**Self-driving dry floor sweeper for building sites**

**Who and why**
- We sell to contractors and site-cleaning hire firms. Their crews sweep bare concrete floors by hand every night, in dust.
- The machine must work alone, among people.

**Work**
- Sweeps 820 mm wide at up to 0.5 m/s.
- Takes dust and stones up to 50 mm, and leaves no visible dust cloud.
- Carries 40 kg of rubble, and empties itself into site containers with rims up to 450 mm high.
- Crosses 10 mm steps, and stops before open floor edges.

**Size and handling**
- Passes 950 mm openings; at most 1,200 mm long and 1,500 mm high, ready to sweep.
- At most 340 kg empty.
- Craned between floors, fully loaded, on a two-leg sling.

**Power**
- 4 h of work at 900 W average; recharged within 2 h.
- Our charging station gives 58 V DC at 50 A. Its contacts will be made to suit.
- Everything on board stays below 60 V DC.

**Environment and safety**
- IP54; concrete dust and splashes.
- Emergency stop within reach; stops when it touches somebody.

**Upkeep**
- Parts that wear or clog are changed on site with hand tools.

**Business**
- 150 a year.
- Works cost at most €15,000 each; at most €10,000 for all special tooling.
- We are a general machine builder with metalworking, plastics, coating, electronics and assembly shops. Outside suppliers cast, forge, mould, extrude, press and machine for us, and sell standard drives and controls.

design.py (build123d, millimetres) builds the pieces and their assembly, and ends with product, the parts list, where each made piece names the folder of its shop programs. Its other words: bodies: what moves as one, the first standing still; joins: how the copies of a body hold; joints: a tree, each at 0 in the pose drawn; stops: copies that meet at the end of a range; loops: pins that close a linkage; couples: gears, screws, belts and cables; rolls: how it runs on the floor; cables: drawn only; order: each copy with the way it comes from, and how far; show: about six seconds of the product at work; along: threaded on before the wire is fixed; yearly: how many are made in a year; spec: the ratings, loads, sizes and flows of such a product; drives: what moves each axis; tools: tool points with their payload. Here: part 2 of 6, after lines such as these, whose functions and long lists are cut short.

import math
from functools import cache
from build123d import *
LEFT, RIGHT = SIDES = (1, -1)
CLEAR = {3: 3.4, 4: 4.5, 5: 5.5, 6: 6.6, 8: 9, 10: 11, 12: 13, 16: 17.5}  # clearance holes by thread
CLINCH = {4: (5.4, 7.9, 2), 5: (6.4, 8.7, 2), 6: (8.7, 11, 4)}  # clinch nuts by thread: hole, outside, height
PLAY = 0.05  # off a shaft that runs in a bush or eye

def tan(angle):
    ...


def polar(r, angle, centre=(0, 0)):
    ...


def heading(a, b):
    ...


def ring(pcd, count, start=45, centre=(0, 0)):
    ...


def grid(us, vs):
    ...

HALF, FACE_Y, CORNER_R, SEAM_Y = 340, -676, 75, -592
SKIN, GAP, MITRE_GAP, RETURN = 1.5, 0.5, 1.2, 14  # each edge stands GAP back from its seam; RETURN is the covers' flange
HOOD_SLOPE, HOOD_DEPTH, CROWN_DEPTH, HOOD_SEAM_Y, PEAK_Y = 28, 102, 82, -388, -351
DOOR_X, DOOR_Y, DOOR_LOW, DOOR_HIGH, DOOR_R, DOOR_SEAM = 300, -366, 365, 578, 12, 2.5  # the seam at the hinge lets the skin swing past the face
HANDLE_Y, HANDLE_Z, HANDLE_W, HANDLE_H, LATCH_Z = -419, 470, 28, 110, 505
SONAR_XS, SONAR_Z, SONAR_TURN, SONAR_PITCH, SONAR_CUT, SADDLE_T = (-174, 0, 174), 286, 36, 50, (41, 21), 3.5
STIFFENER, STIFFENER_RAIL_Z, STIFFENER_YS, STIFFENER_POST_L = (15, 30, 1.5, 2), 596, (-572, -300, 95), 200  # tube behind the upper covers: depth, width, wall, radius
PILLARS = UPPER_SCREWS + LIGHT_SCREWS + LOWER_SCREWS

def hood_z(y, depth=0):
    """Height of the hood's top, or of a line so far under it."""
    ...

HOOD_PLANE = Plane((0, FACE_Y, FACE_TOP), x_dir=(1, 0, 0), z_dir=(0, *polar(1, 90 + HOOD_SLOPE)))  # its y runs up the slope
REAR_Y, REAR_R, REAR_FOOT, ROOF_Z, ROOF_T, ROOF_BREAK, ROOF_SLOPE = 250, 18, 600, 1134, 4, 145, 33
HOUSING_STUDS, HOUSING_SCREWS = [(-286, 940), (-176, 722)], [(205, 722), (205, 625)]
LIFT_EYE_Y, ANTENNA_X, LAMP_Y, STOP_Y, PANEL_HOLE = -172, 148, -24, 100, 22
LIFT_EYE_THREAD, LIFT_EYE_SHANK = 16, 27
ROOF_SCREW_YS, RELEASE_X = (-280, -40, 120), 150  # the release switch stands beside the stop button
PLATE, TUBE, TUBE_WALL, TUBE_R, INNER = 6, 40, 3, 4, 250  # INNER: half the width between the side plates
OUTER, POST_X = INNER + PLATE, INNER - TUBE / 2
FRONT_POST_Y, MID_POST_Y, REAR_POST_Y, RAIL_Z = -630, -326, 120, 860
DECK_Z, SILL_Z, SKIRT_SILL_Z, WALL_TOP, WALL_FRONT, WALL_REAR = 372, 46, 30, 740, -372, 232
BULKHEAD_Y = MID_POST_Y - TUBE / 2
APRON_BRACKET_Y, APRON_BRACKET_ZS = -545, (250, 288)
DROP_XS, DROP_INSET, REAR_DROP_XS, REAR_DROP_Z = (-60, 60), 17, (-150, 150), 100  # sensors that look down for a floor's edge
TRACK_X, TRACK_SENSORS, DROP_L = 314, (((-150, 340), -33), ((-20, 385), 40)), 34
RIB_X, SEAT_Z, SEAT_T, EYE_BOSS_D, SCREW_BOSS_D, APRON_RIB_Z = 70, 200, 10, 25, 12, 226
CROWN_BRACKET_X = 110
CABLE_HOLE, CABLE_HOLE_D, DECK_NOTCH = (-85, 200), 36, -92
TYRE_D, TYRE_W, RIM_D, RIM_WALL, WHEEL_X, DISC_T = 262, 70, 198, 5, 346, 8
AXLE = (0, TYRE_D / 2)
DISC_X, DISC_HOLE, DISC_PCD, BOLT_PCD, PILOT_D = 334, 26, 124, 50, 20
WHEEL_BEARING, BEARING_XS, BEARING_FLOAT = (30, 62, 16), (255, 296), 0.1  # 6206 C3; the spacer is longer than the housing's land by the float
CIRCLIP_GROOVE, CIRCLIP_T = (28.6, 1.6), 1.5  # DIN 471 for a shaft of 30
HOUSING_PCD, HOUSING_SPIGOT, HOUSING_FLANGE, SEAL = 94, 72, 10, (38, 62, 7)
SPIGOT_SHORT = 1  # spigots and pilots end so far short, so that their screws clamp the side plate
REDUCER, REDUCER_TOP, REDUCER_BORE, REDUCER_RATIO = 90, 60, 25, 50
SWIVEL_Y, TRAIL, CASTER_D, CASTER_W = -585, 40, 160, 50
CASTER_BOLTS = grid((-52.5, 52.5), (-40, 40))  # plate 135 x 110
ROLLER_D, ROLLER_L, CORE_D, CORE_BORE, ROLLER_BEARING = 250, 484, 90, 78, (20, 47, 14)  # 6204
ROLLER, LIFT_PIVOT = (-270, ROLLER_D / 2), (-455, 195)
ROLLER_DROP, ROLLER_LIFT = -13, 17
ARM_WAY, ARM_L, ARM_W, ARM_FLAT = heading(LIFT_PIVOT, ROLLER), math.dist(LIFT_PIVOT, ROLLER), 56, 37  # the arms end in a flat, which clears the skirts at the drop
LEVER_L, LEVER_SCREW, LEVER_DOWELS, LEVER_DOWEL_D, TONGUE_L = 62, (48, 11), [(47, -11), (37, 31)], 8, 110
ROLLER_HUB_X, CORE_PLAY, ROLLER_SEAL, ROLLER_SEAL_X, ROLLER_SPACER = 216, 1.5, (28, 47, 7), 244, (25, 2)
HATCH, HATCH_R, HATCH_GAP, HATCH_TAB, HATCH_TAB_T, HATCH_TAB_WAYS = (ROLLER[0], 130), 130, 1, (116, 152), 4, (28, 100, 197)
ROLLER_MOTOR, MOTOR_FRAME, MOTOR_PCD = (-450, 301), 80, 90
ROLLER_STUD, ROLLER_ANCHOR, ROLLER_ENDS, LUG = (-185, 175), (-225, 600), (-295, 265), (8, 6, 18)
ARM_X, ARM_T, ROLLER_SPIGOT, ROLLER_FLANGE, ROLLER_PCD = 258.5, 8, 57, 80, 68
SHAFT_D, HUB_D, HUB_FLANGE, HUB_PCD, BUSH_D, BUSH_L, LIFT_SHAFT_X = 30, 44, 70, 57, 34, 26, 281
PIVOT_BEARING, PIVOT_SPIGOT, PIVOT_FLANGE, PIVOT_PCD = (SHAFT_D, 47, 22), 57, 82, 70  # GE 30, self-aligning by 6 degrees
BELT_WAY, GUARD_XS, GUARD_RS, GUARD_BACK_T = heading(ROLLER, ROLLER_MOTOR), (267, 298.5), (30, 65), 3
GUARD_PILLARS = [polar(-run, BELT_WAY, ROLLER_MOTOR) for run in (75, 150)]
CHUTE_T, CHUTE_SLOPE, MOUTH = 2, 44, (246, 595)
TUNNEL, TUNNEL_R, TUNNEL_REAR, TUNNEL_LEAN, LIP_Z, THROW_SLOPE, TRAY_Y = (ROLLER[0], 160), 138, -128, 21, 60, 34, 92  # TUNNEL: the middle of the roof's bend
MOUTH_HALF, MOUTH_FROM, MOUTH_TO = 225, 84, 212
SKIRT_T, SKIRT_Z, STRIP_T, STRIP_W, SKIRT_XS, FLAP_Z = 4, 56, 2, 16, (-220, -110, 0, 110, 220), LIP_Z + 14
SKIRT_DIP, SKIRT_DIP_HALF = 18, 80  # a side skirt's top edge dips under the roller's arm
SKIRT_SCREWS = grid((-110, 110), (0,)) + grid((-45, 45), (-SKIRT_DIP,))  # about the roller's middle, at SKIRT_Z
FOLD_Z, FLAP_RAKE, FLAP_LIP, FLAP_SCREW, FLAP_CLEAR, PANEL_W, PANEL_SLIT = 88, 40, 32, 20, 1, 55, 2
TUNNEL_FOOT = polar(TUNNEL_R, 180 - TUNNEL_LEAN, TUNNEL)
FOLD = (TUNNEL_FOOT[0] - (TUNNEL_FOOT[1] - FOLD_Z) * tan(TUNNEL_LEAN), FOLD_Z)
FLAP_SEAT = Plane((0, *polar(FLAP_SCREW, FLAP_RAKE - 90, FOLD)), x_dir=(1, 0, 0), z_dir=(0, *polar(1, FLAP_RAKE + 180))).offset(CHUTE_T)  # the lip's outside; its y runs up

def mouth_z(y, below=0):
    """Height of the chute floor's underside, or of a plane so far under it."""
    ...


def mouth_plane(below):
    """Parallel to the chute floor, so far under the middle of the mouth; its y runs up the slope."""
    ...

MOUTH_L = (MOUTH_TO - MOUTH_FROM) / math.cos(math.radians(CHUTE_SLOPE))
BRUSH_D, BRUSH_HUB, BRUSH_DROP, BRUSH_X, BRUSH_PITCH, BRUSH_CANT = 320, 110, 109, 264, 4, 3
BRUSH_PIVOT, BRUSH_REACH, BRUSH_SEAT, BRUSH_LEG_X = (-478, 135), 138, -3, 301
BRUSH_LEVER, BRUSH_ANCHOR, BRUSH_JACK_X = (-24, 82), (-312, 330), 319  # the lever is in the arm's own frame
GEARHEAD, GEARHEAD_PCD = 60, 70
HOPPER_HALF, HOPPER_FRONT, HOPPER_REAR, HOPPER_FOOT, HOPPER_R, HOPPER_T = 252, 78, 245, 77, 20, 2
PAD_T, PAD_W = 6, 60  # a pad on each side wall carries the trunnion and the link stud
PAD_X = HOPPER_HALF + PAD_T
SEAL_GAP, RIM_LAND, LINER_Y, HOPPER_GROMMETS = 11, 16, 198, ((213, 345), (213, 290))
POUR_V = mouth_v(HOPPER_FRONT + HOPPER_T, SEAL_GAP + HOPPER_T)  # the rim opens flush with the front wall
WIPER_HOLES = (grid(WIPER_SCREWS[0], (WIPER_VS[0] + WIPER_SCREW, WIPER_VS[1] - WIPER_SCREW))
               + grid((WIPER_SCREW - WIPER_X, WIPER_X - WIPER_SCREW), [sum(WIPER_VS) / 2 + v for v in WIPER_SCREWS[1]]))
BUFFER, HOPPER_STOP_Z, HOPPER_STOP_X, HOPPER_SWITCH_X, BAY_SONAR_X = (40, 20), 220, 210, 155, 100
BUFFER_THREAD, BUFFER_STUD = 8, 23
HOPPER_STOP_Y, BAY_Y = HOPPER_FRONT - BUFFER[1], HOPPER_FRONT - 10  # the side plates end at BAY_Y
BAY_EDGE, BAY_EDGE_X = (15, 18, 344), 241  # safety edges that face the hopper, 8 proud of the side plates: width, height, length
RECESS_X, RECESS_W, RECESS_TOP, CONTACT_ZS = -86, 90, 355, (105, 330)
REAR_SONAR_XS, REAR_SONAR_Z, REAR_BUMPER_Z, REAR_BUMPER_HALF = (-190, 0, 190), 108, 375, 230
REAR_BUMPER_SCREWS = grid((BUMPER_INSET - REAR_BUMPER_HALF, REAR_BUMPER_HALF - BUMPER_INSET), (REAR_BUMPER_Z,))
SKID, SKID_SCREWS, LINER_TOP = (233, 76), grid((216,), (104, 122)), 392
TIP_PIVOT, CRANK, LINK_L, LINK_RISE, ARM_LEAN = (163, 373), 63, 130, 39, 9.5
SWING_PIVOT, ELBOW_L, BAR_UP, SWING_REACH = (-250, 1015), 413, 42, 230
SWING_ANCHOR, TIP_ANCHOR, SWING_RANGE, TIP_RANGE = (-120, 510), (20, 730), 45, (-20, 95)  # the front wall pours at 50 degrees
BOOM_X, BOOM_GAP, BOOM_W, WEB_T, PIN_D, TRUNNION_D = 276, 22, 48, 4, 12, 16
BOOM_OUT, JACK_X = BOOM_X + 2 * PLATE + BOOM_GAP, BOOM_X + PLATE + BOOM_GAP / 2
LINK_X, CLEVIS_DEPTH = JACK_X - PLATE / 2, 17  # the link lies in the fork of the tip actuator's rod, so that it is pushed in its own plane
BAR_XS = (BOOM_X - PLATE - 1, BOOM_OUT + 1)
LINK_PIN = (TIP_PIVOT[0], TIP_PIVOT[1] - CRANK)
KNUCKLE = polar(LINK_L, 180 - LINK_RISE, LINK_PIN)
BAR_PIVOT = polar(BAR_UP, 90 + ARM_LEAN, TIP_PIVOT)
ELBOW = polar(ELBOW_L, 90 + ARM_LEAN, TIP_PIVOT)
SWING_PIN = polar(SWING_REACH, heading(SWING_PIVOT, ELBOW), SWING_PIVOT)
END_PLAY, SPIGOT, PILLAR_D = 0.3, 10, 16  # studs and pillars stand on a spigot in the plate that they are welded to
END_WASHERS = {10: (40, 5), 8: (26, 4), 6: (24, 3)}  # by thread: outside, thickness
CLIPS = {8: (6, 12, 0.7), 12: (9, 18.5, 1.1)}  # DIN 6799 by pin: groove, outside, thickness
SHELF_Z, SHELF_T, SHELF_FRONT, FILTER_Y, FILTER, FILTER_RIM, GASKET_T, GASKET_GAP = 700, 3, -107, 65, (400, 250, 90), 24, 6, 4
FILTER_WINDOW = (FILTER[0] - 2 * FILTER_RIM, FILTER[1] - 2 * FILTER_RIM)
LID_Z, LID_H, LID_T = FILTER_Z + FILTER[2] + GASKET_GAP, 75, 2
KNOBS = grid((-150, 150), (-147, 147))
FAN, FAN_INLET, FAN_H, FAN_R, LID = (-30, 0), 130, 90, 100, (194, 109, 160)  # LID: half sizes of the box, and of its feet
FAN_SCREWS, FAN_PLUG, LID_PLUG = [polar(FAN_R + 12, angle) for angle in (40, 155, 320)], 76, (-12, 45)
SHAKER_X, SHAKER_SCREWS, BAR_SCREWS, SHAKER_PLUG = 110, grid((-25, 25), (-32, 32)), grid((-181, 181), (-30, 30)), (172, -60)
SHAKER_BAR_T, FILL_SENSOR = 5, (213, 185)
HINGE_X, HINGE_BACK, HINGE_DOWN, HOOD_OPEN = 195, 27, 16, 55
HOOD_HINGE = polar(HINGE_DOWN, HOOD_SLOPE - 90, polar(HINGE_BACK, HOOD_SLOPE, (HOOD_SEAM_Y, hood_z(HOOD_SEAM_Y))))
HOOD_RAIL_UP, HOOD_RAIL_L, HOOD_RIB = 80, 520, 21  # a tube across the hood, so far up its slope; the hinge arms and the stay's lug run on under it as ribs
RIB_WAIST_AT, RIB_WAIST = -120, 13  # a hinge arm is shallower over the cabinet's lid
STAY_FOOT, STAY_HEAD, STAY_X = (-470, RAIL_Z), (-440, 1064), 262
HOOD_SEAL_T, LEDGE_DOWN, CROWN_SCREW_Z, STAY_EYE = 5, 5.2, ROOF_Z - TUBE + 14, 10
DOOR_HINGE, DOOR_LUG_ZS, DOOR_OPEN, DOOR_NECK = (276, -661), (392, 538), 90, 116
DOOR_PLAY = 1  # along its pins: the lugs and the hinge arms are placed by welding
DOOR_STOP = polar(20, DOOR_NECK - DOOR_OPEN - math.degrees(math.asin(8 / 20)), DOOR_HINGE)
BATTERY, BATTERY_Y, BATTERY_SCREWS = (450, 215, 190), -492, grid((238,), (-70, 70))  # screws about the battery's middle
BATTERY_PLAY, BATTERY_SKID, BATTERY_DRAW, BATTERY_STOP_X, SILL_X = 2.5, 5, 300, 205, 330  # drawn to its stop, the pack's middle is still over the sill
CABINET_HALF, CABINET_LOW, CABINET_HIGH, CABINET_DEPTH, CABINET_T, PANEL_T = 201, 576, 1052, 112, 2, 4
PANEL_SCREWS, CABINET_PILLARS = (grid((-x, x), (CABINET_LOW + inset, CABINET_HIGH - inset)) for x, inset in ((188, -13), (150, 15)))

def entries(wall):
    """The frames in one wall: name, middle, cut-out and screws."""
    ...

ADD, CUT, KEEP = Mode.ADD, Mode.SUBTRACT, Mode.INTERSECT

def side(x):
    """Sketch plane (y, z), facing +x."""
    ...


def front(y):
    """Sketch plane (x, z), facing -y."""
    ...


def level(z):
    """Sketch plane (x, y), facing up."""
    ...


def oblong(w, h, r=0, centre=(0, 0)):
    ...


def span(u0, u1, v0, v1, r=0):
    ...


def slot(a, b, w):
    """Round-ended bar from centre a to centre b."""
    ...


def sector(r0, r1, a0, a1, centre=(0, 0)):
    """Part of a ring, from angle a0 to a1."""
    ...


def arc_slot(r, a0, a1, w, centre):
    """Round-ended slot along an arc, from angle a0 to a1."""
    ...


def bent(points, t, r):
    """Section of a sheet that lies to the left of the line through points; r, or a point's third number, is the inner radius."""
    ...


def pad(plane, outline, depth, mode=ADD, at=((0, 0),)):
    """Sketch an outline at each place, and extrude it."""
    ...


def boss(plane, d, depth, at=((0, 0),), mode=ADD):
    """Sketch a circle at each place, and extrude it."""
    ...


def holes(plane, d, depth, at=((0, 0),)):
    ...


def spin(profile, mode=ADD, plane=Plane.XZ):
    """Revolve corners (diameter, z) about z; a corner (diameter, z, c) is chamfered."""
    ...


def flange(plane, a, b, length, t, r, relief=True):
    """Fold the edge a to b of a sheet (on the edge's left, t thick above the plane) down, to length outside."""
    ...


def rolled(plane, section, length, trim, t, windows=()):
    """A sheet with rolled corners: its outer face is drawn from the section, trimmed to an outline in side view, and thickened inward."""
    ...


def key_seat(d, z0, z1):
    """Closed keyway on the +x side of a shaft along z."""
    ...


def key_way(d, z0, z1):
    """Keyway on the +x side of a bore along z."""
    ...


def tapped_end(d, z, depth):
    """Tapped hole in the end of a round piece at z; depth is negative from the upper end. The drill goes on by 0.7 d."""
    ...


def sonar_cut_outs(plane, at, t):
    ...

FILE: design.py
def rail_saddle(origin, top):
    """The front end of a rib under the hood, notched round the hood's rail; x runs up the slope from a point of the side view."""
    depth, width = STIFFENER[:2]
    back = HOOD_RAIL_UP + width / 2 - HOOD_PLANE.to_local_coords(Vector(0, *origin)).Y
    return [(back, top), (back, top - depth), (back - width, top - depth), (back - width, top - HOOD_RIB), (back, top - HOOD_RIB)]


@cache
def make_hood_hinge_arm():
    """A goose neck about the hinge; its x runs up the hood's slope."""
    under = HINGE_DOWN - SKIN
    with BuildPart() as part:
        pad(level(0), sector(38, 54, 150, 240), PLATE)
        pad(level(0), slot((0, 0), polar(46, 240), 16), PLATE)
        boss(level(0), 18, PLATE)
        pad(level(0), [(-44, under), *rail_saddle(HOOD_HINGE, under), (RIB_WAIST_AT, under - RIB_WAIST), (-44, -4)], PLATE)
        pad(level(0), span(-160, 0, under, 40), PLATE, CUT)
        holes(level(0), 8, PLATE)
    return part.part


@cache
def make_hood_lug():
    """Welded to the top cross rail; the origin is the hinge."""
    back, low = BULKHEAD_Y - HOOD_HINGE[0], ROOF_Z - TUBE + 5 - HOOD_HINGE[1]
    with BuildPart() as part:
        pad(side(0), [(back, low), (back, 10), (-10, 10, 10), (-10, low, 8)], PLATE)
        holes(side(0), 8, PLATE)
    return part.part


@cache
def make_stay_lug():
    """Welded under the hood; its x runs up the slope, and the origin is the stay's pin."""
    top = (hood_z(STAY_HEAD[0], SKIN) - STAY_HEAD[1]) * math.cos(math.radians(HOOD_SLOPE))
    with BuildPart() as part:
        pad(level(0), [*rail_saddle(STAY_HEAD, top), (-9, -11, 9), (9, -11, 9), (36, top - 5), (36, top)], 4)
        holes(level(0), SPIGOT + 0.2, 4)
    return part.part


@cache
def make_door_hinge_arm():
    """A goose neck that goes on as the door's stiffener."""
    inside = HALF - SKIN
    with BuildPart() as part:
        pad(level(0), sector(37, 48, 0, DOOR_NECK, DOOR_HINGE), 4)
        pad(level(0), slot(DOOR_HINGE, polar(42.5, DOOR_NECK, DOOR_HINGE), 11), 4)
        boss(level(0), 18, 4, [DOOR_HINGE])
        pad(level(0), [polar(42, 0, DOOR_HINGE), (HALF, -630), (HALF, -470), (inside - 6, -470), (inside - 14, -600), polar(42, 60, DOOR_HINGE)], 4)
        pad(level(0), [(0, FACE_Y + SKIN), (inside, FACE_Y + SKIN, CORNER_R), (inside, 0), (0, 0)], 4, KEEP)
        holes(level(0), 8, 4, [DOOR_HINGE])
    return part.part


@cache
def make_door_lug():
    x, y = DOOR_HINGE
    with BuildPart() as part:
        pad(level(0), [(INNER, FRONT_POST_Y + 14), (INNER, FRONT_POST_Y - 15), (x - 10, y - 10, 8), (x + 10, y - 9, 6), (x + 28, y - 1, 5), (x + 24, y + 12, 6)], PLATE)
        holes(level(0), 5, PLATE, [DOOR_STOP])
        holes(level(0), 8, PLATE, [DOOR_HINGE])
    return part.part


@cache
def make_door_keeper():
    """The door shuts on its lip, and the latch turns behind it."""
    y = DOOR_Y + 18
    with BuildPart() as part:
        pad(level(LATCH_Z - 20), bent([(OUTER, y), (HALF - SKIN, y), (HALF - SKIN, DOOR_Y - 15)][::-1], 3, 3), 40)
    return part.part


# ================================================================ frame and chute
def square_tube(plane, length):
    pad(plane, oblong(TUBE, TUBE, TUBE_R), length)
    pad(plane, oblong(TUBE - 2 * TUBE_WALL, TUBE - 2 * TUBE_WALL, TUBE_R - TUBE_WALL), length, CUT)


def post(length):
    with BuildPart() as part:
        square_tube(level(0), length)
        holes(front(TUBE / 2), 7, TUBE_WALL, [(0, length / 2)])  # vent
    return part.part


@cache
def make_middle_post():
    return post(ROOF_Z - TUBE - DECK_Z)


@cache
def make_rear_post():
    return post(ROOF_Z - TUBE - SHELF_Z - SHELF_T)


@cache
def make_front_post():
    return post(RAIL_Z + TUBE / 2 - DECK_Z)


@cache
def make_cross_tube():
    with BuildPart() as part:
        square_tube(side(-INNER), 2 * INNER)
        holes(level(-TUBE / 2), 7, TUBE_WALL)  # vent
    return part.part


@cache
def make_top_cross_rail():
    with BuildPart() as part:
        square_tube(side(TUBE - INNER), 2 * (INNER - TUBE))
        for d, way in ((CLEAR[4], -1), (CLEAR[8], 1)):  # the screw's head goes in through the larger hole
            holes(front(way * TUBE / 2), d, way * TUBE_WALL, grid((-CROWN_BRACKET_X, CROWN_BRACKET_X), (CROWN_SCREW_Z - ROOF_Z + TUBE / 2,)))
    return part.part


@cache
def make_top_rail():
    with BuildPart() as part:
        square_tube(front(REAR_POST_Y + TUBE / 2), REAR_POST_Y - MID_POST_Y + TUBE)
        holes(level(TUBE / 2), SCREW_BOSS_D, -TUBE_WALL, grid((0,), ROOF_SCREW_YS))
        holes(level(TUBE / 2), EYE_BOSS_D, -TUBE, [(0, LIFT_EYE_Y)])
    return part.part


@cache
def make_front_rail():
    with BuildPart() as part:
        square_tube(front(BULKHEAD_Y), MID_POST_Y - FRONT_POST_Y - TUBE)
        holes(side(TUBE / 2), SPIGOT + 0.2, -TUBE_WALL, [(STAY_FOOT[0], 0)])
    return part.part


@cache
def make_eye_boss():
    """Takes a DIN 580 M16 eye bolt. Welded all round into both walls of the top rail: flush above, with a fillet of 3 below."""
    with BuildPart() as part:
        spin([(LIFT_EYE_THREAD, 0), (EYE_BOSS_D - 0.2, 0, 0.5), (EYE_BOSS_D - 0.2, -TUBE - 6, 0.5), (LIFT_EYE_THREAD, -TUBE - 6)])
    return part.part


@cache
def make_screw_boss():
    """Welded flush into a tube's wall, which is too thin for a thread."""
    with BuildPart() as part:
        spin([(6, 0), (SCREW_BOSS_D - 0.2, 0, 0.5), (SCREW_BOSS_D - 0.2, -12, 0.5), (6, -12)])
    return part.part


@cache
def make_housing_stud():
    """The rear housing slides under its head."""
    with BuildPart() as part:
        spin([(0, -PLATE), (SPIGOT, -PLATE, 0.5), (SPIGOT, SKIN + GAP), (18, SKIN + GAP, 0.7), (18, SKIN + GAP + 3, 0.5), (0, SKIN + GAP + 3)])
    return part.part


def hatch_outline(r, foot):
    y, z = HATCH
    return [(y - r, foot), (y + r, foot), (y + r, z + r, r), (y - r, z + r, r)]


def roller_opening():
    """Lets the roller's bearing housing rise and fall; and the holes for the side skirt below it."""
    pad(side(0), arc_slot(ARM_L, ARM_WAY + ROLLER_DROP, ARM_WAY + ROLLER_LIFT, ROLLER_SPIGOT + 6, LIFT_PIVOT), PLATE, CUT)
    holes(side(0), 5, PLATE, [(ROLLER[0] + u, SKIRT_Z + v) for u, v in SKIRT_SCREWS])


HATCH_SCREWS = [polar(HATCH_TAB[1], way, HATCH) for way in HATCH_TAB_WAYS]


def side_plate(s):
    face, bay = side(0), BAY_Y
    neck = (WALL_FRONT, 340, 30) if s == LEFT else (WALL_FRONT, 238, 8)  # a gusset over the hatch, or room for the roller's motor
    with BuildPart() as part:
        pad(face, [(-422, SKIRT_SILL_Z, 8), (TUNNEL_REAR, SKIRT_SILL_Z, 8), (TUNNEL_REAR + 8, SILL_Z, 8),
                   (bay, SILL_Z, 15), (bay, mouth_z(bay, 3), 6), (WALL_REAR, mouth_z(WALL_REAR, 3), 4), (WALL_REAR, WALL_TOP, 8),
                   (-195, WALL_TOP, 30), (-195, 1060, 30), (-240, ROOF_Z - 16, 15), (BULKHEAD_Y, ROOF_Z - 16, 5), (BULKHEAD_Y, 620, 30), (WALL_FRONT, 585, 30),
                   neck, (-500, 238, 20), (-500, 112, 20), (-464, 102, 15)], PLATE)
        if s == LEFT:  # the roller is drawn out through here
            pad(face, hatch_outline(HATCH_R, 0), PLATE, CUT)
            holes(face, 6, PLATE, HATCH_SCREWS)
        else:
            roller_opening()
            holes(face, SPIGOT + 0.2, PLATE, [ROLLER_ANCHOR])
        holes(face, HOUSING_SPIGOT + 0.2, PLATE, [AXLE])
        holes(face, CLEAR[8], PLATE, ring(HOUSING_PCD, 4, centre=AXLE))
        holes(face, PIVOT_SPIGOT + 0.2, PLATE, [LIFT_PIVOT, SWING_PIVOT])
        holes(face, 6, PLATE, ring(PIVOT_PCD, 4, centre=LIFT_PIVOT) + ring(PIVOT_PCD, 4, centre=SWING_PIVOT))
        holes(face, SPIGOT + 0.2, PLATE, PILLARS + HOUSING_STUDS + [SWING_ANCHOR, BRUSH_ANCHOR])
        holes(face, 2 * SPIGOT + 0.2, PLATE, [BRUSH_PIVOT])
        holes(face, 5, PLATE, HOUSING_SCREWS)
        holes(face, CABLE_HOLE_D, PLATE, [CABLE_HOLE])
    return part.part


def make_left_side_plate():
    return side_plate(LEFT)


def make_right_side_plate():
    return side_plate(RIGHT)


@cache
def make_roller_hatch():
    """Lies flush in the left side plate, on three tabs."""
    with BuildPart() as part:
        pad(side(0), hatch_outline(HATCH_R - HATCH_GAP, SKIRT_SILL_Z), PLATE)
        roller_opening()
    return part.part


@cache
def make_hatch_tab():
    """Its origin is the middle of the hatch."""
    with BuildPart() as part:
        pad(level(0), slot((HATCH_TAB[0], 0), (HATCH_TAB[1], 0), 22), HATCH_TAB_T)
        holes(level(0), CLEAR[6], HATCH_TAB_T, [(HATCH_TAB[1], 0)])
    return part.part


@cache
def make_hopper_stop():
    """Its upright carries a safety edge. Its arm carries a buffer for the hopper, a range sensor, and on the left the switch that reports the hopper shut."""
    face, inside, tip, half = front(0), INNER - 22, BAY_SONAR_X - 36, BAY_EDGE[2] / 2
    with BuildPart() as part:
        pad(face, [(INNER, -half, 1), (INNER, half, 1), (inside, half, 3), (inside, 20, 8), (tip, 20, 3), (tip, -20, 3), (inside, -20, 8), (inside, -half, 3)], PLATE)
        holes(face, BUFFER_THREAD, PLATE, [(HOPPER_STOP_X, 0)])
        holes(face, 12.3, PLATE, [(HOPPER_SWITCH_X, 0)])
        holes(face, 6.5, PLATE, [(BAY_EDGE_X, 0)])  # for the edge's lead
        pad(face, oblong(*SONAR_CUT, 2, (BAY_SONAR_X, 0)), PLATE, CUT)
        holes(face, 3, PLATE, [(BAY_SONAR_X + k * SONAR_PITCH / 2, 0) for k in SIDES])
    return part.part


@cache
def make_track_tab():
    """Stands out from a side plate, and carries a drop sensor over the tyre's track."""
    reach = TRACK_X - OUTER
    with BuildPart() as part:
        pad(level(0), [(0, -13, 1), (reach + 13, -13, 6), (reach + 13, 13, 6), (0, 13, 1)], PLATE)
        holes(level(0), 12, PLATE, [(reach, 0)])
    return part.part


@cache
def make_deck():
    with BuildPart() as part:
        pad(level(0), span(-INNER, INNER, FRONT_POST_Y - TUBE / 2, BULKHEAD_Y, 2), -PLATE)
        pad(level(0), span(0, SILL_X, BATTERY_Y - BATTERY[1] / 2 - 4, BATTERY_Y + BATTERY[1] / 2 + 4, 6), -PLATE)  # carries the battery out to the door
        pad(level(0), oblong(30, 32, 6, (DECK_NOTCH, BULKHEAD_Y)), -PLATE, CUT)  # for the roller motor's lead
        holes(level(0), 6, -PLATE, [(x, BATTERY_Y + y) for x, y in BATTERY_SCREWS])
    return part.part


@cache
def make_caster_rib():
    nose, foot = FRONT_POST_Y - TUBE / 2, SEAT_Z + SEAT_T
    with BuildPart() as part:
        pad(side(0), [(nose + 8, foot), (SWIVEL_Y + 56, foot), (BULKHEAD_Y, DECK_Z - TUBE + TUBE_R), (BULKHEAD_Y, DECK_Z - PLATE), (nose + 8, DECK_Z - PLATE)], PLATE)
        holes(side(0), 6, PLATE, grid((APRON_BRACKET_Y,), APRON_BRACKET_ZS))
        holes(side(0), 44, PLATE, [(-480, 315)])
    return part.part

@cache
def make_caster_web():
    """Closes the two ribs to a box, which takes a side blow on the caster."""
    with BuildPart() as part:
        pad(front(0), span(-RIB_X, RIB_X, SEAT_Z + SEAT_T, DECK_Z - PLATE), PLATE)
    return part.part


@cache
def make_caster_seat():
    with BuildPart() as part:
        pad(level(0), oblong(2 * (RIB_X + PLATE + 10), 124, 8), SEAT_T)
        holes(level(0), 10, SEAT_T, CASTER_BOLTS)
    return part.part


@cache
def make_battery_guide():
    with BuildPart() as part:
        pad(side(-70), [(0, 0), (20, 0), (20, 3), (3, 3), (3, 20), (0, 20)], 140)
    return part.part


@cache
def make_battery_stop():
    """The lug under the pack meets it; from there the pack is lifted over it, on to a trolley."""
    with BuildPart() as part:
        pad(level(0), span(0, 16, -25, 25, 2), BATTERY_SKID - 1)
    return part.part


@cache
def make_panel_tab():
    with BuildPart() as part:
        pad(front(0), span(-9, INNER - TUBE - PANEL_SCREWS[-1][0], -12, 12, 1), -PLATE)
        holes(front(0), 6, -PLATE)
    return part.part


@cache
def make_chute_roof():
    """Leads the roller's throw to the mouth. There it folds back under the front part of the filter, as a tray from which the shaken dust slides into the hopper."""
    y, z = polar(TUNNEL_R * tan((90 - TUNNEL_LEAN - THROW_SLOPE) / 2), 90 - TUNNEL_LEAN, TUNNEL_FOOT)
    top = FILTER_Y - FILTER_WINDOW[1] / 2 - 4
    line = [polar(FLAP_LIP, FLAP_RAKE - 90, FOLD), FOLD, (y, z, TUNNEL_R), (TRAY_Y, z + (TRAY_Y - y) * tan(THROW_SLOPE)), (top, SHELF_Z), (top - 20, SHELF_Z)]
    with BuildPart() as part:
        pad(side(-INNER), bent(line, CHUTE_T, CHUTE_T), 2 * INNER)
        holes(FLAP_SEAT, CLINCH[5][0], -CHUTE_T, grid(SKIRT_XS, (0,)))
    return part.part


@cache
def make_chute_floor():
    y = TUNNEL_REAR + CHUTE_T
    with BuildPart() as part:
        pad(side(-INNER), bent([(y, LIP_Z), (y, mouth_z(y)), (WALL_REAR, mouth_z(WALL_REAR)), (WALL_REAR, SHELF_Z)], CHUTE_T, CHUTE_T), 2 * INNER)
        pad(mouth_plane(0), oblong(2 * MOUTH_HALF, MOUTH_L, 10), CHUTE_T, CUT)
        holes(front(y), CLINCH[5][0], CHUTE_T, grid(SKIRT_XS, (FLAP_Z,)))
        holes(mouth_plane(0), CLINCH[4][0], CHUTE_T, WIPER_HOLES)
    return part.part


@cache
def make_filter_shelf():
    with BuildPart() as part:
        pad(level(0), span(-INNER, INNER, SHELF_FRONT, WALL_REAR), SHELF_T)
        slots = grid(range(-168, 169, 12), [FILTER_Y + k * (FILTER_WINDOW[1] / 4 + 2) for k in SIDES])  # they keep thrown stones off the filter
        pad(level(0), oblong(7, FILTER_WINDOW[1] / 2 - 4, 3.5), SHELF_T, CUT, slots)
        holes(level(0), SPIGOT + 0.2, SHELF_T, [(x, FILTER_Y + y) for x, y in KNOBS])
        holes(level(0), 12, SHELF_T, [FILL_SENSOR])
    return part.part


def shouldered(d, length, spigot=SPIGOT):
    """Lower end of a stud's profile, up to its shoulder."""
    return [(0, -3), (spigot, -3, 0.5), (spigot, 0), (d, 0, 0.5), (d, length, 0.5)]


def pillar(length, thread):
    with BuildPart() as part:
        spin(shouldered(PILLAR_D, length) + [(0, length)])
        tapped_end(thread, length, -2.5 * thread)
    return part.part


@cache
def make_cover_pillar():
    return pillar(HALF - SKIN - OUTER, 6)


@cache
def make_light_pillar():
    return pillar(HALF - 2 * SKIN - OUTER, 6)


@cache
def make_filter_pillar():
    return pillar(LID_Z - SHELF_Z - SHELF_T, 8)


@cache
def make_cabinet_pillar():
    return pillar(CABINET_DEPTH + GASKET_GAP, 6)


def clipped(d, z0, z1):
    """Shank of a pin from z0 to z1, then the groove for its DIN 6799 clip and a lead-in."""
    groove, _, t = CLIPS[d]
    d, z2 = d - PLAY, z1 + t + 0.05
    return [(d, z0), (d, z1), (groove, z1), (groove, z2), (d, z2), (d, z2 + 2.5, 0.7), (0, z2 + 2.5)]


def stud(stand_off, d, eye):
    """Carries an actuator's eye, whose middle is stand_off from the plate."""
    shoulder = stand_off - eye / 2 - END_PLAY
    with BuildPart() as part:
        spin(shouldered(d + 10, shoulder) + clipped(d, shoulder, shoulder + eye + 2 * END_PLAY))
    return part.part


@cache
def make_anchor_stud():
    return stud(JACK_X - OUTER, PIN_D, 20)


@cache
def make_roller_arm_stud():
    return stud(JACK_X - ARM_X - ARM_T, PIN_D, 20)


@cache
def make_brush_anchor_stud():
    return stud(BRUSH_JACK_X - OUTER, 8, 14)


@cache
def make_brush_arm_stud():
    return stud(BRUSH_JACK_X - BRUSH_LEG_X - PLATE, 8, 14)


@cache
def make_stay_stud():
    return stud(STAY_X - INNER, 8, STAY_EYE)


def pin(d, grip, play=END_PLAY):
    """z = 0 is under its head."""
    with BuildPart() as part:
        spin([(0, -3), (d + 6, -3, 0.5), (d + 6, 0)] + clipped(d, 0, grip + play))
    return part.part


@cache
def make_arm_pin():
    return pin(PIN_D, BOOM_OUT - BOOM_X)


@cache
def make_bar_pin():
    return pin(PIN_D, BAR_XS[1] + PLATE - BAR_XS[0])


@cache
def make_hood_pin():
    return pin(8, 2 * PLATE + END_PLAY)


@cache
def make_door_pin():
    return pin(8, PLATE + 4, DOOR_PLAY)


def journal(base_d, shoulder, d, end, thread, spigot=SPIGOT):
    """A stub whose end is tapped for a washer's screw."""
    with BuildPart() as part:
        spin(shouldered(base_d, shoulder, spigot) + [(d - PLAY, shoulder), (d - PLAY, end, 0.7), (0, end)])
        tapped_end(thread, end, -max(2 * thread - 2, 9) if end > 20 else -8)
    return part.part


BRUSH_STUB_END = BRUSH_LEG_X + PLATE + 2 + END_PLAY


@cache
def make_brush_stub():
    return journal(40, BRUSH_LEG_X - 20 - END_PLAY - OUTER, SHAFT_D, BRUSH_STUB_END - OUTER, 10, 2 * SPIGOT)


@cache
def make_trunnion():
    return journal(22, BOOM_X - END_PLAY - PAD_X, TRUNNION_D, BOOM_OUT + END_PLAY - PAD_X, 8)


@cache
def make_link_stud():
    return journal(22, LINK_X - END_PLAY - PAD_X, PIN_D, LINK_X + PLATE + END_PLAY - PAD_X, 6)


def end_washer(thread):
    outside, t = END_WASHERS[thread]
    with BuildPart() as part:
        boss(level(0), outside, t)
        holes(level(0), CLEAR[thread], t)
    return part.part


@cache
def make_end_washer():
    return end_washer(10)


@cache
def make_roller_washer():
    return end_washer(8)


@cache
def make_brush_washer():
    return end_washer(6)


# ================================================================ wheels; in the stub axle and its housing z is the distance from the robot's middle
REDUCER_X, AXLE_KEY, SEAT_START = INNER - REDUCER, (170, 240), BEARING_XS[0] - 4.5
HOLLOW_SHAFT = (REDUCER_X - 2, SEAT_START - 2)  # it floats on the axle's key, 2 clear of the shoulder, so only the two 6206 locate the axle
BEARING_END = BEARING_XS[1] + WHEEL_BEARING[2]
HOUSING_END = BEARING_END + 2 + SEAL[2]


@cache
def make_stub_axle():
    seat, collar = WHEEL_BEARING[0] + 0.01, HOUSING_END + 2  # k5 for a 6206
    root, groove = CIRCLIP_GROOVE[0], (BEARING_XS[0] - CIRCLIP_GROOVE[1], BEARING_XS[0])
    with BuildPart() as part:
        spin([(0, REDUCER_X), (REDUCER_BORE - 0.02, REDUCER_X, 1), (REDUCER_BORE - 0.02, SEAT_START), (seat, SEAT_START, 0.6),
              (seat, groove[0]), (root, groove[0]), (root, groove[1]), (seat, groove[1]), (seat, BEARING_END),
              (SEAL[0], BEARING_END, 0.5), (SEAL[0], collar), (66, collar, 0.5), (66, DISC_X, 0.5), (PILOT_D, DISC_X), (PILOT_D, DISC_X + DISC_T, 0.7), (0, DISC_X + DISC_T)])
        key_seat(REDUCER_BORE, *AXLE_KEY)
        holes(level(collar), 6, DISC_X - collar, ring(BOLT_PCD, 8, 0))
    return part.part


@cache
def make_wheel_housing():
    """Each bearing is pressed in from its own end, against the land between them."""
    bore, face, start = WHEEL_BEARING[1] - 0.01, OUTER + HOUSING_FLANGE, INNER + SPIGOT_SHORT  # K7
    land = (BEARING_XS[0] + WHEEL_BEARING[2] + BEARING_FLOAT, BEARING_XS[1])
    with BuildPart() as part:
        spin([(bore, start, 0.7), (HOUSING_SPIGOT, start, 0.7), (HOUSING_SPIGOT, OUTER), (110, OUTER, 0.5), (110, face, 0.5), (76, face),
              (76, HOUSING_END, 1), (bore, HOUSING_END, 0.7), (bore, land[1]), (52, land[1]), (52, land[0]), (bore, land[0])])
        holes(level(OUTER), CLEAR[8], HOUSING_FLANGE, ring(HOUSING_PCD, 4))
    return part.part


def sleeve(bore, outside, length, edge=0.3):
    with BuildPart() as part:
        spin([(bore, 0, edge), (outside, 0, edge), (outside, length, edge), (bore, length, edge)] if edge else [(bore, 0), (outside, 0), (outside, length), (bore, length)])
    return part.part


@cache
def make_inner_spacer():
    return sleeve(WHEEL_BEARING[0] + 0.2, 38, BEARING_XS[1] - BEARING_XS[0] - WHEEL_BEARING[2])


@cache
def make_wheel_rim():
    return sleeve(RIM_D - 2 * RIM_WALL, RIM_D, TYRE_W - 2, 0)


@cache
def make_wheel_disc():
    with BuildPart() as part:
        boss(level(0), RIM_D - 2 * RIM_WALL - 0.2, DISC_T)
        holes(level(0), DISC_HOLE, DISC_T, ring(DISC_PCD, 8, 22.5))
        holes(level(0), CLEAR[6], DISC_T, ring(BOLT_PCD, 8, 0))
        holes(level(0), PILOT_D + 0.2, DISC_T)
    return part.part


# ================================================================ pivots and the roller
def flanged(bore, z0, flange_z, z1):
    spin([(bore, z0, 0.5), (HUB_D, z0, 0.5), (HUB_D, flange_z), (HUB_FLANGE, flange_z, 0.5), (HUB_FLANGE, flange_z + 6, 0.5), (HUB_D, flange_z + 6), (HUB_D, z1, 0.5), (bore, z1, 0.5)])
    holes(level(flange_z), CLEAR[6], 6, ring(HUB_PCD, 4))


@cache
def make_bush_housing():
    """z = 0 is the face that is screwed to a plate."""
    with BuildPart() as part:
        flanged(BUSH_D, -20, -6, PLATE)
    return part.part


PIVOT_END = PLATE - SPIGOT_SHORT
PIVOT_SEAT = PIVOT_END - PIVOT_BEARING[2] + 4  # the outer ring is 4 narrower than the inner


@cache
def make_pivot_housing():
    """z = 0 is the inside of the side plate."""
    bore, back = PIVOT_BEARING[1] - 0.02, PIVOT_SEAT - 3  # M7
    with BuildPart() as part:
        spin([(40, back, 0.5), (PIVOT_SPIGOT, back, 0.5), (PIVOT_SPIGOT, -6), (PIVOT_FLANGE, -6, 0.5), (PIVOT_FLANGE, 0, 0.5), (PIVOT_SPIGOT, 0),
              (PIVOT_SPIGOT, PIVOT_END, 0.5), (bore, PIVOT_END, 0.5), (bore, PIVOT_SEAT), (40, PIVOT_SEAT)])
        holes(level(-6), CLEAR[6], 6, ring(PIVOT_PCD, 4))
    return part.part


@cache
def make_lift_hub():
    with BuildPart() as part:
        flanged(SHAFT_D, ARM_X, ARM_X + ARM_T, LIFT_SHAFT_X)
        key_way(SHAFT_D, ARM_X, LIFT_SHAFT_X)
    return part.part


@cache
def make_swing_hub():
    with BuildPart() as part:
        flanged(SHAFT_D, ARM_X, BOOM_X - 6, BOOM_OUT)
        key_way(SHAFT_D, ARM_X, BOOM_OUT)
    return part.part


LIFT_KEY, SWING_KEY, ROLLER_KEYS = (259, 277), (266, 302), ((-290, -270), (-240, -220), (220, 240))


def shaft(d, z0, z1, keys, thread, play):
    with BuildPart() as part:
        spin([(0, z0), (d - play, z0, 0.6), (d - play, z1, 0.6), (0, z1)])
        tapped_end(thread, z0, 2 * thread + 2)
        tapped_end(thread, z1, -2 * thread - 2)
        for key in keys:
            key_seat(d, *key)
    return part.part


@cache
def make_lift_shaft():
    """The end washers seat on the shaft itself, which leaves each hub 1.5 of float at its bearing."""
    return shaft(SHAFT_D, -LIFT_SHAFT_X, LIFT_SHAFT_X, (LIFT_KEY, (-LIFT_KEY[1], -LIFT_KEY[0])), 10, PLAY)


@cache
def make_swing_shaft():
    return shaft(SHAFT_D, -BOOM_OUT, BOOM_OUT, (SWING_KEY, (-SWING_KEY[1], -SWING_KEY[0])), 10, PLAY)


@cache
def make_roller_shaft():
    """A slip fit, so that the idler side pulls off by hand. The end screws clamp inner rings, sleeves, hubs and spacer, metal on metal; the brush floats between the hubs."""
    return shaft(ROLLER_BEARING[0], *ROLLER_ENDS, ROLLER_KEYS, 8, 0.04)


@cache
def make_roller_spacer():
    d, wall = ROLLER_SPACER
    return sleeve(d - 2 * wall, d, 2 * ROLLER_HUB_X, 0)


@cache
def make_seal_sleeve():
    return sleeve(ROLLER_BEARING[0] + PLAY, ROLLER_SEAL[0], ROLLER_BEARING_X - HUB_FLOOR)


ARM_FACE = Plane((0, *LIFT_PIVOT), x_dir=(0, *polar(1, ARM_WAY)), z_dir=(1, 0, 0))  # its x runs along the arm
ARM_END = Plane((0, *ROLLER), x_dir=(0, *polar(1, -ROLLER_DROP)), z_dir=(1, 0, 0))  # its x is level at the drop


def hub_seat():
    boss(side(0), 76, ARM_T, [LIFT_PIVOT])
    holes(side(0), HUB_D + 0.2, ARM_T, [LIFT_PIVOT])
    holes(side(0), 6, ARM_T, ring(HUB_PCD, 4, centre=LIFT_PIVOT))


def roller_arm():
    face = side(0)
    pad(face, slot(LIFT_PIVOT, ROLLER, ARM_W), ARM_T)
    boss(face, 86, ARM_T, [ROLLER])
    pad(ARM_END, span(-100, 100, -100, -ARM_FLAT), ARM_T, CUT)
    holes(face, ROLLER_SPIGOT + 0.2, ARM_T, [ROLLER])
    holes(face, 5, ARM_T, ring(ROLLER_PCD, 4, centre=ROLLER))


@cache
def make_lift_lever():
    """Stays on the lift shaft when the brush is changed; it ends short of the hatch."""
    with BuildPart() as part:
        pad(ARM_FACE, [(0, -ARM_W / 2), (LEVER_L, -ARM_W / 2, 4), (LEVER_L, ARM_W / 2, 8), (44, 45, 8), (-6, 37)], ARM_T)
        hub_seat()
        holes(ARM_FACE, 10, ARM_T, [LEVER_SCREW])
        holes(ARM_FACE, LEVER_DOWEL_D, ARM_T, LEVER_DOWELS)
    return part.part


@cache
def make_left_roller_arm():
    """The idler arm: with its two screws out, it pulls straight off the roller's shaft and the lever's dowels, past the side brush."""
    with BuildPart() as part:
        roller_arm()
        pad(ARM_FACE, span(-50, LEVER_L + GAP, -50, 50), ARM_T, CUT)
    return part.part


@cache
def make_arm_tongue():
    """Welded on the idler arm; it laps the lift lever. The origin is the arm's pivot."""
    with BuildPart() as part:
        pad(level(0), [(26, -21), (TONGUE_L, -21, 6), (TONGUE_L, 21, 6), (70, 21, 10), (44, 43, 8), (26, 43, 3)], PLATE)
        holes(level(0), HUB_FLANGE + 4, PLATE)
        holes(level(0), CLEAR[10], PLATE, [LEVER_SCREW])
        holes(level(0), LEVER_DOWEL_D + 0.1, PLATE, LEVER_DOWELS)
    return part.part


@cache
def make_right_roller_arm():
    """Carries the motor, and the stud by which both arms are lifted."""
    y, z = ROLLER_MOTOR
    with BuildPart() as part:
        pad(Plane((0, *ROLLER), x_dir=(0, *polar(1, BELT_WAY)), z_dir=(1, 0, 0)), guard_outline(), ARM_T)  # closes the back of the belt guard
        pad(side(0), [LIFT_PIVOT, ROLLER, (y + 48, z - 40), (y + 48, z + 48, 12), (y - 48, z + 48, 12), (y - 48, z - 48, 12), polar(38, 180, LIFT_PIVOT)], ARM_T)
        pad(side(0), slot(ROLLER, ROLLER_STUD, 36), ARM_T)
        roller_arm()
        hub_seat()
        holes(side(0), SPIGOT + 0.2, ARM_T, [*GUARD_PILLARS, ROLLER_STUD])
        for w, at in ((70.4, [ROLLER_MOTOR]), (CLEAR[6], ring(MOTOR_PCD, 4, centre=ROLLER_MOTOR))):  # slots, to tension the belt
            pad(side(0), slot(polar(-1, BELT_WAY), polar(1.5, BELT_WAY), w), ARM_T, CUT, at)
    return part.part


@cache
def make_guard_back():
    """Welded on the right arm, round the bearing housing: it closes the guard below the arm's flat, and passes outside the skirt's screws."""
    with BuildPart() as part:
        pad(level(0), sector(ROLLER_FLANGE / 2 + GAP, GUARD_RS[1] - SKIN - GAP, 200, 340), GUARD_BACK_T)
    return part.part


@cache
def make_guard_pillar():
    return pillar(GUARD_XS[1] - ARM_X - ARM_T, 6)


def guard_side(k):
    """Half of the belt guard's outline; u runs from the roller to the motor."""
    (small, large), run = GUARD_RS, math.dist(ROLLER, ROLLER_MOTOR)
    turn = math.degrees(math.acos((large - small) / run))
    return [(run + small, 0), (run + small, k * small * tan(turn / 2), small), (-large, k * large / tan(turn / 2), large), (-large, 0)]


def guard_outline():
    return guard_side(1) + guard_side(-1)[2:0:-1]


@cache
def make_guard_face():
    with BuildPart() as part:
        pad(level(0), guard_outline(), SKIN)
        holes(level(0), END_WASHERS[8][0] + 4, SKIN)
        holes(level(0), CLEAR[6], SKIN, [(math.dist(ROLLER, p), 0) for p in GUARD_PILLARS])
    return part.part


@cache
def make_guard_band():
    """Two of these are welded round the guard's face."""
    with BuildPart() as part:
        pad(level(0), guard_side(1), GUARD_XS[1] - GUARD_XS[0])
        offset(amount=-SKIN, openings=[f for f in part.faces().filter_by(GeomType.PLANE) if abs(f.normal_at().Z) > 0.99 or f.normal_at().Y < -0.99])
        pad(level(0), span(-100, 300, -1, GAP), 40, CUT)
    return part.part


ROLLER_BEARING_X, HUB_FLOOR = 252, ROLLER_SEAL_X - 2


@cache
def make_roller_housing():
    bore, lip, face = ROLLER_BEARING[1] - 0.02, ROLLER_BEARING_X + ROLLER_BEARING[2], ARM_X + ARM_T
    with BuildPart() as part:
        spin([(bore, ROLLER_SEAL_X, 0.5), (ROLLER_SPIGOT, ROLLER_SEAL_X, 0.5), (ROLLER_SPIGOT, face), (ROLLER_FLANGE, face, 0.5), (ROLLER_FLANGE, face + 5, 0.5), (40, face + 5, 0.5), (40, lip), (bore, lip)])
        holes(level(face), CLEAR[5], 5, ring(ROLLER_PCD, 4))
    return part.part


@cache
def make_roller_hub():
    """Its two slots drive the lugs in the brush's tube. The bearing housing reaches into its recess, which keeps grit and wire off the lip seal."""
    start, end, bore, recess = ROLLER_HUB_X, ROLLER_L / 2 + CORE_PLAY, ROLLER_BEARING[0] + PLAY, ROLLER_SPIGOT + 2
    with BuildPart() as part:
        spin([(bore, start, 0.5), (CORE_BORE - 0.3, start, 1), (CORE_BORE - 0.3, end), (CORE_D, end, 0.5), (CORE_D, end + 4, 0.5), (recess, end + 4, 0.5), (recess, HUB_FLOOR), (bore, HUB_FLOOR, 0.3)])
        key_way(ROLLER_BEARING[0], start, HUB_FLOOR)
        for k in SIDES:
            pad(level(start), slot((0, k * (CORE_BORE / 2 - LUG[1])), (0, k * CORE_BORE), LUG[0] + 0.4), 22, CUT)
    return part.part


FLAP_SCREWS = grid(SKIRT_XS, (0,))


def flap_outline(low, high, margin):
    return span(SKIRT_XS[0] - margin, SKIRT_XS[-1] + margin, low, high, 2)


def dipped_edge(half, v):
    """An edge of a side skirt or its strip, from left to right, v above the upper screws."""
    inner = SKIRT_DIP_HALF - v * tan(22.5)
    outer = inner + SKIRT_DIP
    return [(-half, v, 2), (-outer, v, 8), (-inner, v - SKIRT_DIP, 8), (inner, v - SKIRT_DIP, 8), (outer, v, 8), (half, v, 2)]


def strip(outline, t, screw_places):
    """A skirt or its clamp strip."""
    with BuildPart() as part:
        pad(level(0), outline, t)
        holes(level(0), CLEAR[5], t, screw_places)
    return part.part


@cache
def make_side_skirt():
    half, foot = 145, 3 - SKIRT_Z
    return strip(dipped_edge(half, STRIP_W / 2) + [(half, foot, 2), (-half, foot, 2)], SKIRT_T, SKIRT_SCREWS)


@cache
def make_side_strip():
    return strip(dipped_edge(140, STRIP_W / 2) + dipped_edge(140, -STRIP_W / 2)[::-1], STRIP_T, SKIRT_SCREWS)


@cache
def make_flap():
    return strip(flap_outline(4 - FLAP_Z, 11, 28), SKIRT_T, FLAP_SCREWS)


@cache
def make_front_flap():
    """Slit into panels of 20 g: a stone that comes from the front lifts one of them, and one that is thrown presses it on the floor."""
    length = (FLAP_SEAT.offset(SKIRT_T).origin.Z - FLAP_CLEAR) / math.cos(math.radians(FLAP_RAKE))
    slits = [(x + PANEL_W / 2, 0) for x in range(SKIRT_XS[0], SKIRT_XS[-1], PANEL_W)]
    with BuildPart() as part:
        pad(level(0), flap_outline(-length, 11, 28), SKIRT_T)
        holes(level(0), CLEAR[5], SKIRT_T, FLAP_SCREWS)
        pad(level(0), slot((0, FLAP_SCREW - FLAP_LIP - 4), (0, -length), PANEL_SLIT), SKIRT_T, CUT, slits)
    return part.part


@cache
def make_flap_strip():
    return strip(flap_outline(-STRIP_W / 2, STRIP_W / 2, 22), STRIP_T, FLAP_SCREWS)


# ================================================================ side brush arms, about their pivot
def brush_seat(s):
    """Top of the arm's seat, on the brush's axis: it leans outward, so that the leading outer edge sweeps."""
    return Location((s * BRUSH_X, -BRUSH_REACH, BRUSH_SEAT), (0, s * BRUSH_CANT, 0))


def brush_arm(s):
    leg, seat, x = side(BRUSH_LEG_X), Plane(brush_seat(LEFT)), BRUSH_LEG_X
    y0, y1, knee = -BRUSH_REACH - 36, -BRUSH_REACH + 36, BRUSH_SEAT - (x - BRUSH_X) * tan(BRUSH_CANT)
    with BuildPart() as part:
        pad(leg, [(y0, 6), (y1, 6), (y1 + 12, 6, 5), (-20, -38, 30), (38, -38, 38), (38, 30, 30), (-50, 62, 30), (y0, 62, 12)], PLATE)
        pad(leg, slot((0, 0), BRUSH_LEVER, 28), PLATE)
        pad(front(y1), bent([(x, 12), (x, knee), polar(74, 180 - BRUSH_CANT, (x, knee))], PLATE, 7), y1 - y0)
        holes(leg, HUB_D + 0.2, PLATE)
        holes(leg, 6, PLATE, ring(HUB_PCD, 4))
        holes(leg, SPIGOT + 0.2, PLATE, [BRUSH_LEVER])
        holes(seat, 30.2, -PLATE)
        holes(seat, CLEAR[5], -PLATE, ring(GEARHEAD_PCD, 4))
        if s == RIGHT:
            mirror(about=Plane.YZ, mode=Mode.REPLACE)
    return part.part


def make_left_brush_arm():
    return brush_arm(LEFT)


def make_right_brush_arm():
    return brush_arm(RIGHT)


# ================================================================ swing arms and hopper
@cache
def make_arm_plate():
    """Its upper leg lies behind the side cover's sloping edge."""
    face = side(0)
    with BuildPart() as part:
        pad(face, slot(SWING_PIVOT, ELBOW, BOOM_W), PLATE)
        pad(face, slot(ELBOW, TIP_PIVOT, BOOM_W), PLATE)
        boss(face, 76, PLATE, [SWING_PIVOT])
        pad(face, [(TIP_ANCHOR[0] - 16, TIP_ANCHOR[1] - 15, 15), (ELBOW[0] + 10, TIP_ANCHOR[1] - 15), ELBOW, polar(110, heading(ELBOW, SWING_PIVOT), ELBOW)], PLATE)
        holes(face, HUB_D + 0.2, PLATE, [SWING_PIVOT])
        holes(face, 6, PLATE, ring(HUB_PCD, 4, centre=SWING_PIVOT))
        holes(face, PIN_D, PLATE, [SWING_PIN, TIP_ANCHOR, BAR_PIVOT])
        holes(face, TRUNNION_D + 2, PLATE, [TIP_PIVOT])
    return part.part


@cache
def make_arm_web():
    up, down, inset = heading(ELBOW, SWING_PIVOT), heading(ELBOW, TIP_PIVOT), BOOM_W / 2 - WEB_T - 3
    half = (down - up) % 360 / 2
    knee = polar(inset / math.sin(math.radians(half)), up + half + 180, ELBOW)
    line = [polar(math.dist(SWING_PIVOT, ELBOW) - 45, up, knee), knee, polar(ELBOW_L - 70, down, knee)]
    with BuildPart() as part:
        pad(side(0), bent(line, WEB_T, 8), BOOM_GAP)
    return part.part


def two_eyes(length, waist, aside=0):
    with BuildPart() as part:
        pad(level(0), span(0, length, aside - waist / 2, aside + waist / 2), PLATE)
        boss(level(0), 28, PLATE, [(0, 0), (length, 0)])
        holes(level(0), PIN_D + 2, PLATE, [(0, 0), (length, 0)])
    return part.part


@cache
def make_support_bar():
    return two_eyes(math.dist(BAR_PIVOT, KNUCKLE), 22)


@cache
def make_link():
    """Its waist lies to one side, to pass the trunnion at full tip."""
    return two_eyes(LINK_L, 17, 4.5)


@cache
def make_knuckle_spacer():
    return sleeve(PIN_D + 0.2, 20, JACK_X - 10 - BAR_XS[0] - PLATE - 2 * END_PLAY)


def hopper_plan(inset, nose=HOPPER_FRONT):
    x, y, r = HOPPER_HALF - inset, HOPPER_REAR - inset, HOPPER_R - inset
    return [(x, nose), (x, y, r), (-x, y, r), (-x, nose)]


@cache
def make_hopper_shell():
    back, nose = HOPPER_REAR + 5, HOPPER_FRONT
    top = mouth_z(HOPPER_REAR - 3, SEAL_GAP)
    outline = [(nose, HOPPER_FOOT), (back, HOPPER_FOOT), (back, top), (HOPPER_REAR - 3, top), (nose, mouth_z(nose, SEAL_GAP))]
    with BuildPart() as part:
        rolled(level(0), hopper_plan(0, nose - 5), MOUTH[1], outline, HOPPER_T)
        pad(front(HOPPER_REAR), oblong(RECESS_W, 2 * RECESS_TOP, 4, (RECESS_X, 0)), HOPPER_T, CUT)
        sonar_cut_outs(front(HOPPER_REAR), grid(REAR_SONAR_XS, (REAR_SONAR_Z,)), HOPPER_T)
        holes(side(-HOPPER_HALF), CLINCH[4][0], 2 * HOPPER_HALF, SKID_SCREWS)
        holes(side(HOPPER_HALF), 20, -HOPPER_T, HOPPER_GROMMETS)
        holes(side(-HOPPER_HALF), 12, HOPPER_T, HOPPER_GROMMETS[:1])  # the rear edge's lead comes in from the bumper's right end
        holes(front(HOPPER_REAR), CLINCH[4][0], HOPPER_T, REAR_BUMPER_SCREWS)
    return part.part


@cache
def make_hopper_front():
    x, top = HOPPER_HALF - HOPPER_T, mouth_z(HOPPER_FRONT, SEAL_GAP + HOPPER_T)
    with BuildPart() as part:
        pad(side(-x), bent([(HOPPER_FRONT, top), (HOPPER_FRONT, HOPPER_FOOT), (LINER_Y + 8, HOPPER_FOOT)], HOPPER_T, HOPPER_T), 2 * x)
    return part.part

@cache
def make_hopper_liner():
    """Keeps the rubble off the sensors and leads in the hopper's back."""
    x = HOPPER_HALF - HOPPER_T
    with BuildPart() as part:
        pad(side(-x), bent([(HOPPER_REAR, LINER_TOP), (LINER_Y, LINER_TOP), (LINER_Y, HOPPER_FOOT + HOPPER_T)], HOPPER_T, HOPPER_T), 2 * x)
        pad(level(0), hopper_plan(HOPPER_T), LINER_TOP, KEEP)
        holes(front(LINER_Y), CLINCH[4][0], -HOPPER_T, grid((RECESS_X,), CONTACT_ZS))
    return part.part


@cache
def make_hopper_rim():
    """The land for the wipers. Its front bar lies outside the front wall, so that nothing dams the load."""
    under = mouth_plane(SEAL_GAP + HOPPER_T)
    with BuildPart() as room:
        pad(level(0), hopper_plan(HOPPER_T), MOUTH[1])
    with BuildPart() as part:
        extrude(section(room.part, under, mode=Mode.PRIVATE), HOPPER_T, dir=under.z_dir)
        pad(under, span(3 - INNER, INNER - 3, POUR_V - RIM_LAND, POUR_V + 5, 3), HOPPER_T)
        pad(under, span(RIM_LAND - HOPPER_HALF, HOPPER_HALF - RIM_LAND, POUR_V, MOUTH_L / 2 + 3, 3), HOPPER_T, CUT)
    return part.part


@cache
def make_sensor_tab():
    with BuildPart() as part:
        pad(level(0), span(-15, 15, 0, DROP_INSET + 15, 1), PLATE)
        holes(level(0), 12, PLATE, [(0, DROP_INSET)])
    return part.part


@cache
def make_hopper_pad():
    with BuildPart() as part:
        pad(side(0), slot(TIP_PIVOT, LINK_PIN, PAD_W), PAD_T)
        holes(side(0), SPIGOT + 0.2, PAD_T, [TIP_PIVOT, LINK_PIN])
    return part.part


@cache
def make_skid_bracket():
    with BuildPart() as part:
        pad(side(0), slot(*SKID_SCREWS, 18), PLATE)
        pad(side(0), slot(SKID_SCREWS[0], SKID, 18), PLATE)
        holes(side(0), CLEAR[4], PLATE, SKID_SCREWS)
        holes(side(0), 6, PLATE, [SKID])
    return part.part


# ================================================================ dust unit and electrical panel
@cache
def make_filter_gasket():
    with BuildPart() as part:
        pad(level(0), oblong(*FILTER[:2], 4), GASKET_T)
        pad(level(0), oblong(FILTER[0] - 24, FILTER[1] - 28, 4), GASKET_T, CUT)
    return part.part


@cache
def make_filter_lid():
    """The clean-air box."""  # the slits at its corners are filled with sealant
    x, y, foot = LID
    top, zone = level(LID_H - LID_T), 2 * LID_T
    with BuildPart() as part:
        pad(side(zone - x), bent([(-foot, 0), (LID_T - y, 0), (LID_T - y, LID_H - LID_T), (y - LID_T, LID_H - LID_T), (y - LID_T, 0), (foot, 0)], LID_T, LID_T), 2 * (x - zone))
        for k in SIDES:
            flange(top, (k * x, k * (zone + 1 - y)), (k * x, k * (y - zone - 1)), LID_H, LID_T, LID_T, relief=False)
        holes(top, FAN_INLET, LID_T, [FAN])
        holes(top, CLINCH[5][0], LID_T, [(FAN[0] + u, FAN[1] + v) for u, v in FAN_SCREWS])
        holes(top, 16.3, LID_T, [SHAKER_PLUG])
        holes(level(0), CLEAR[8], LID_T, KNOBS)
    return part.part


@cache
def make_shaker_bar():
    t = SHAKER_BAR_T
    with BuildPart() as part:
        pad(level(0), oblong(2 * BAR_SCREWS[-1][0] + 13, 90, 6), t)
        holes(level(0), CLEAR[4], t, BAR_SCREWS)
        holes(level(0), 5, t, [(SHAKER_X + u, v) for u, v in SHAKER_SCREWS])
        holes(level(0), 50, t, grid((-140, -80, -20, 40), (0,)))
    return part.part


def cabinet_outline(grow, r=0):
    return span(-CABINET_HALF - grow, CABINET_HALF + grow, CABINET_LOW - grow, CABINET_HIGH + grow, r)


def cabinet_wall(s):
    """Half of the cabinet's wall; its y is the height, and its z the depth from the panel."""
    x = CABINET_HALF
    with BuildPart() as part:
        pad(level(0), bent([(0, CABINET_LOW), (x, CABINET_LOW), (x, CABINET_HIGH), (0, CABINET_HIGH)], CABINET_T, CABINET_T), CABINET_DEPTH)
        for _, middle, cut_out, screw_places in entries(s):
            pad(side(x), oblong(*cut_out[::-1], 2, middle[::-1]), -CABINET_T, CUT)
            holes(side(x), CLINCH[5][0], -CABINET_T, [place[::-1] for place in screw_places])
        if s == RIGHT:
            mirror(about=Plane.YZ, mode=Mode.REPLACE)
    return part.part


def make_left_cabinet_wall():
    return cabinet_wall(LEFT)


def make_right_cabinet_wall():
    return cabinet_wall(RIGHT)
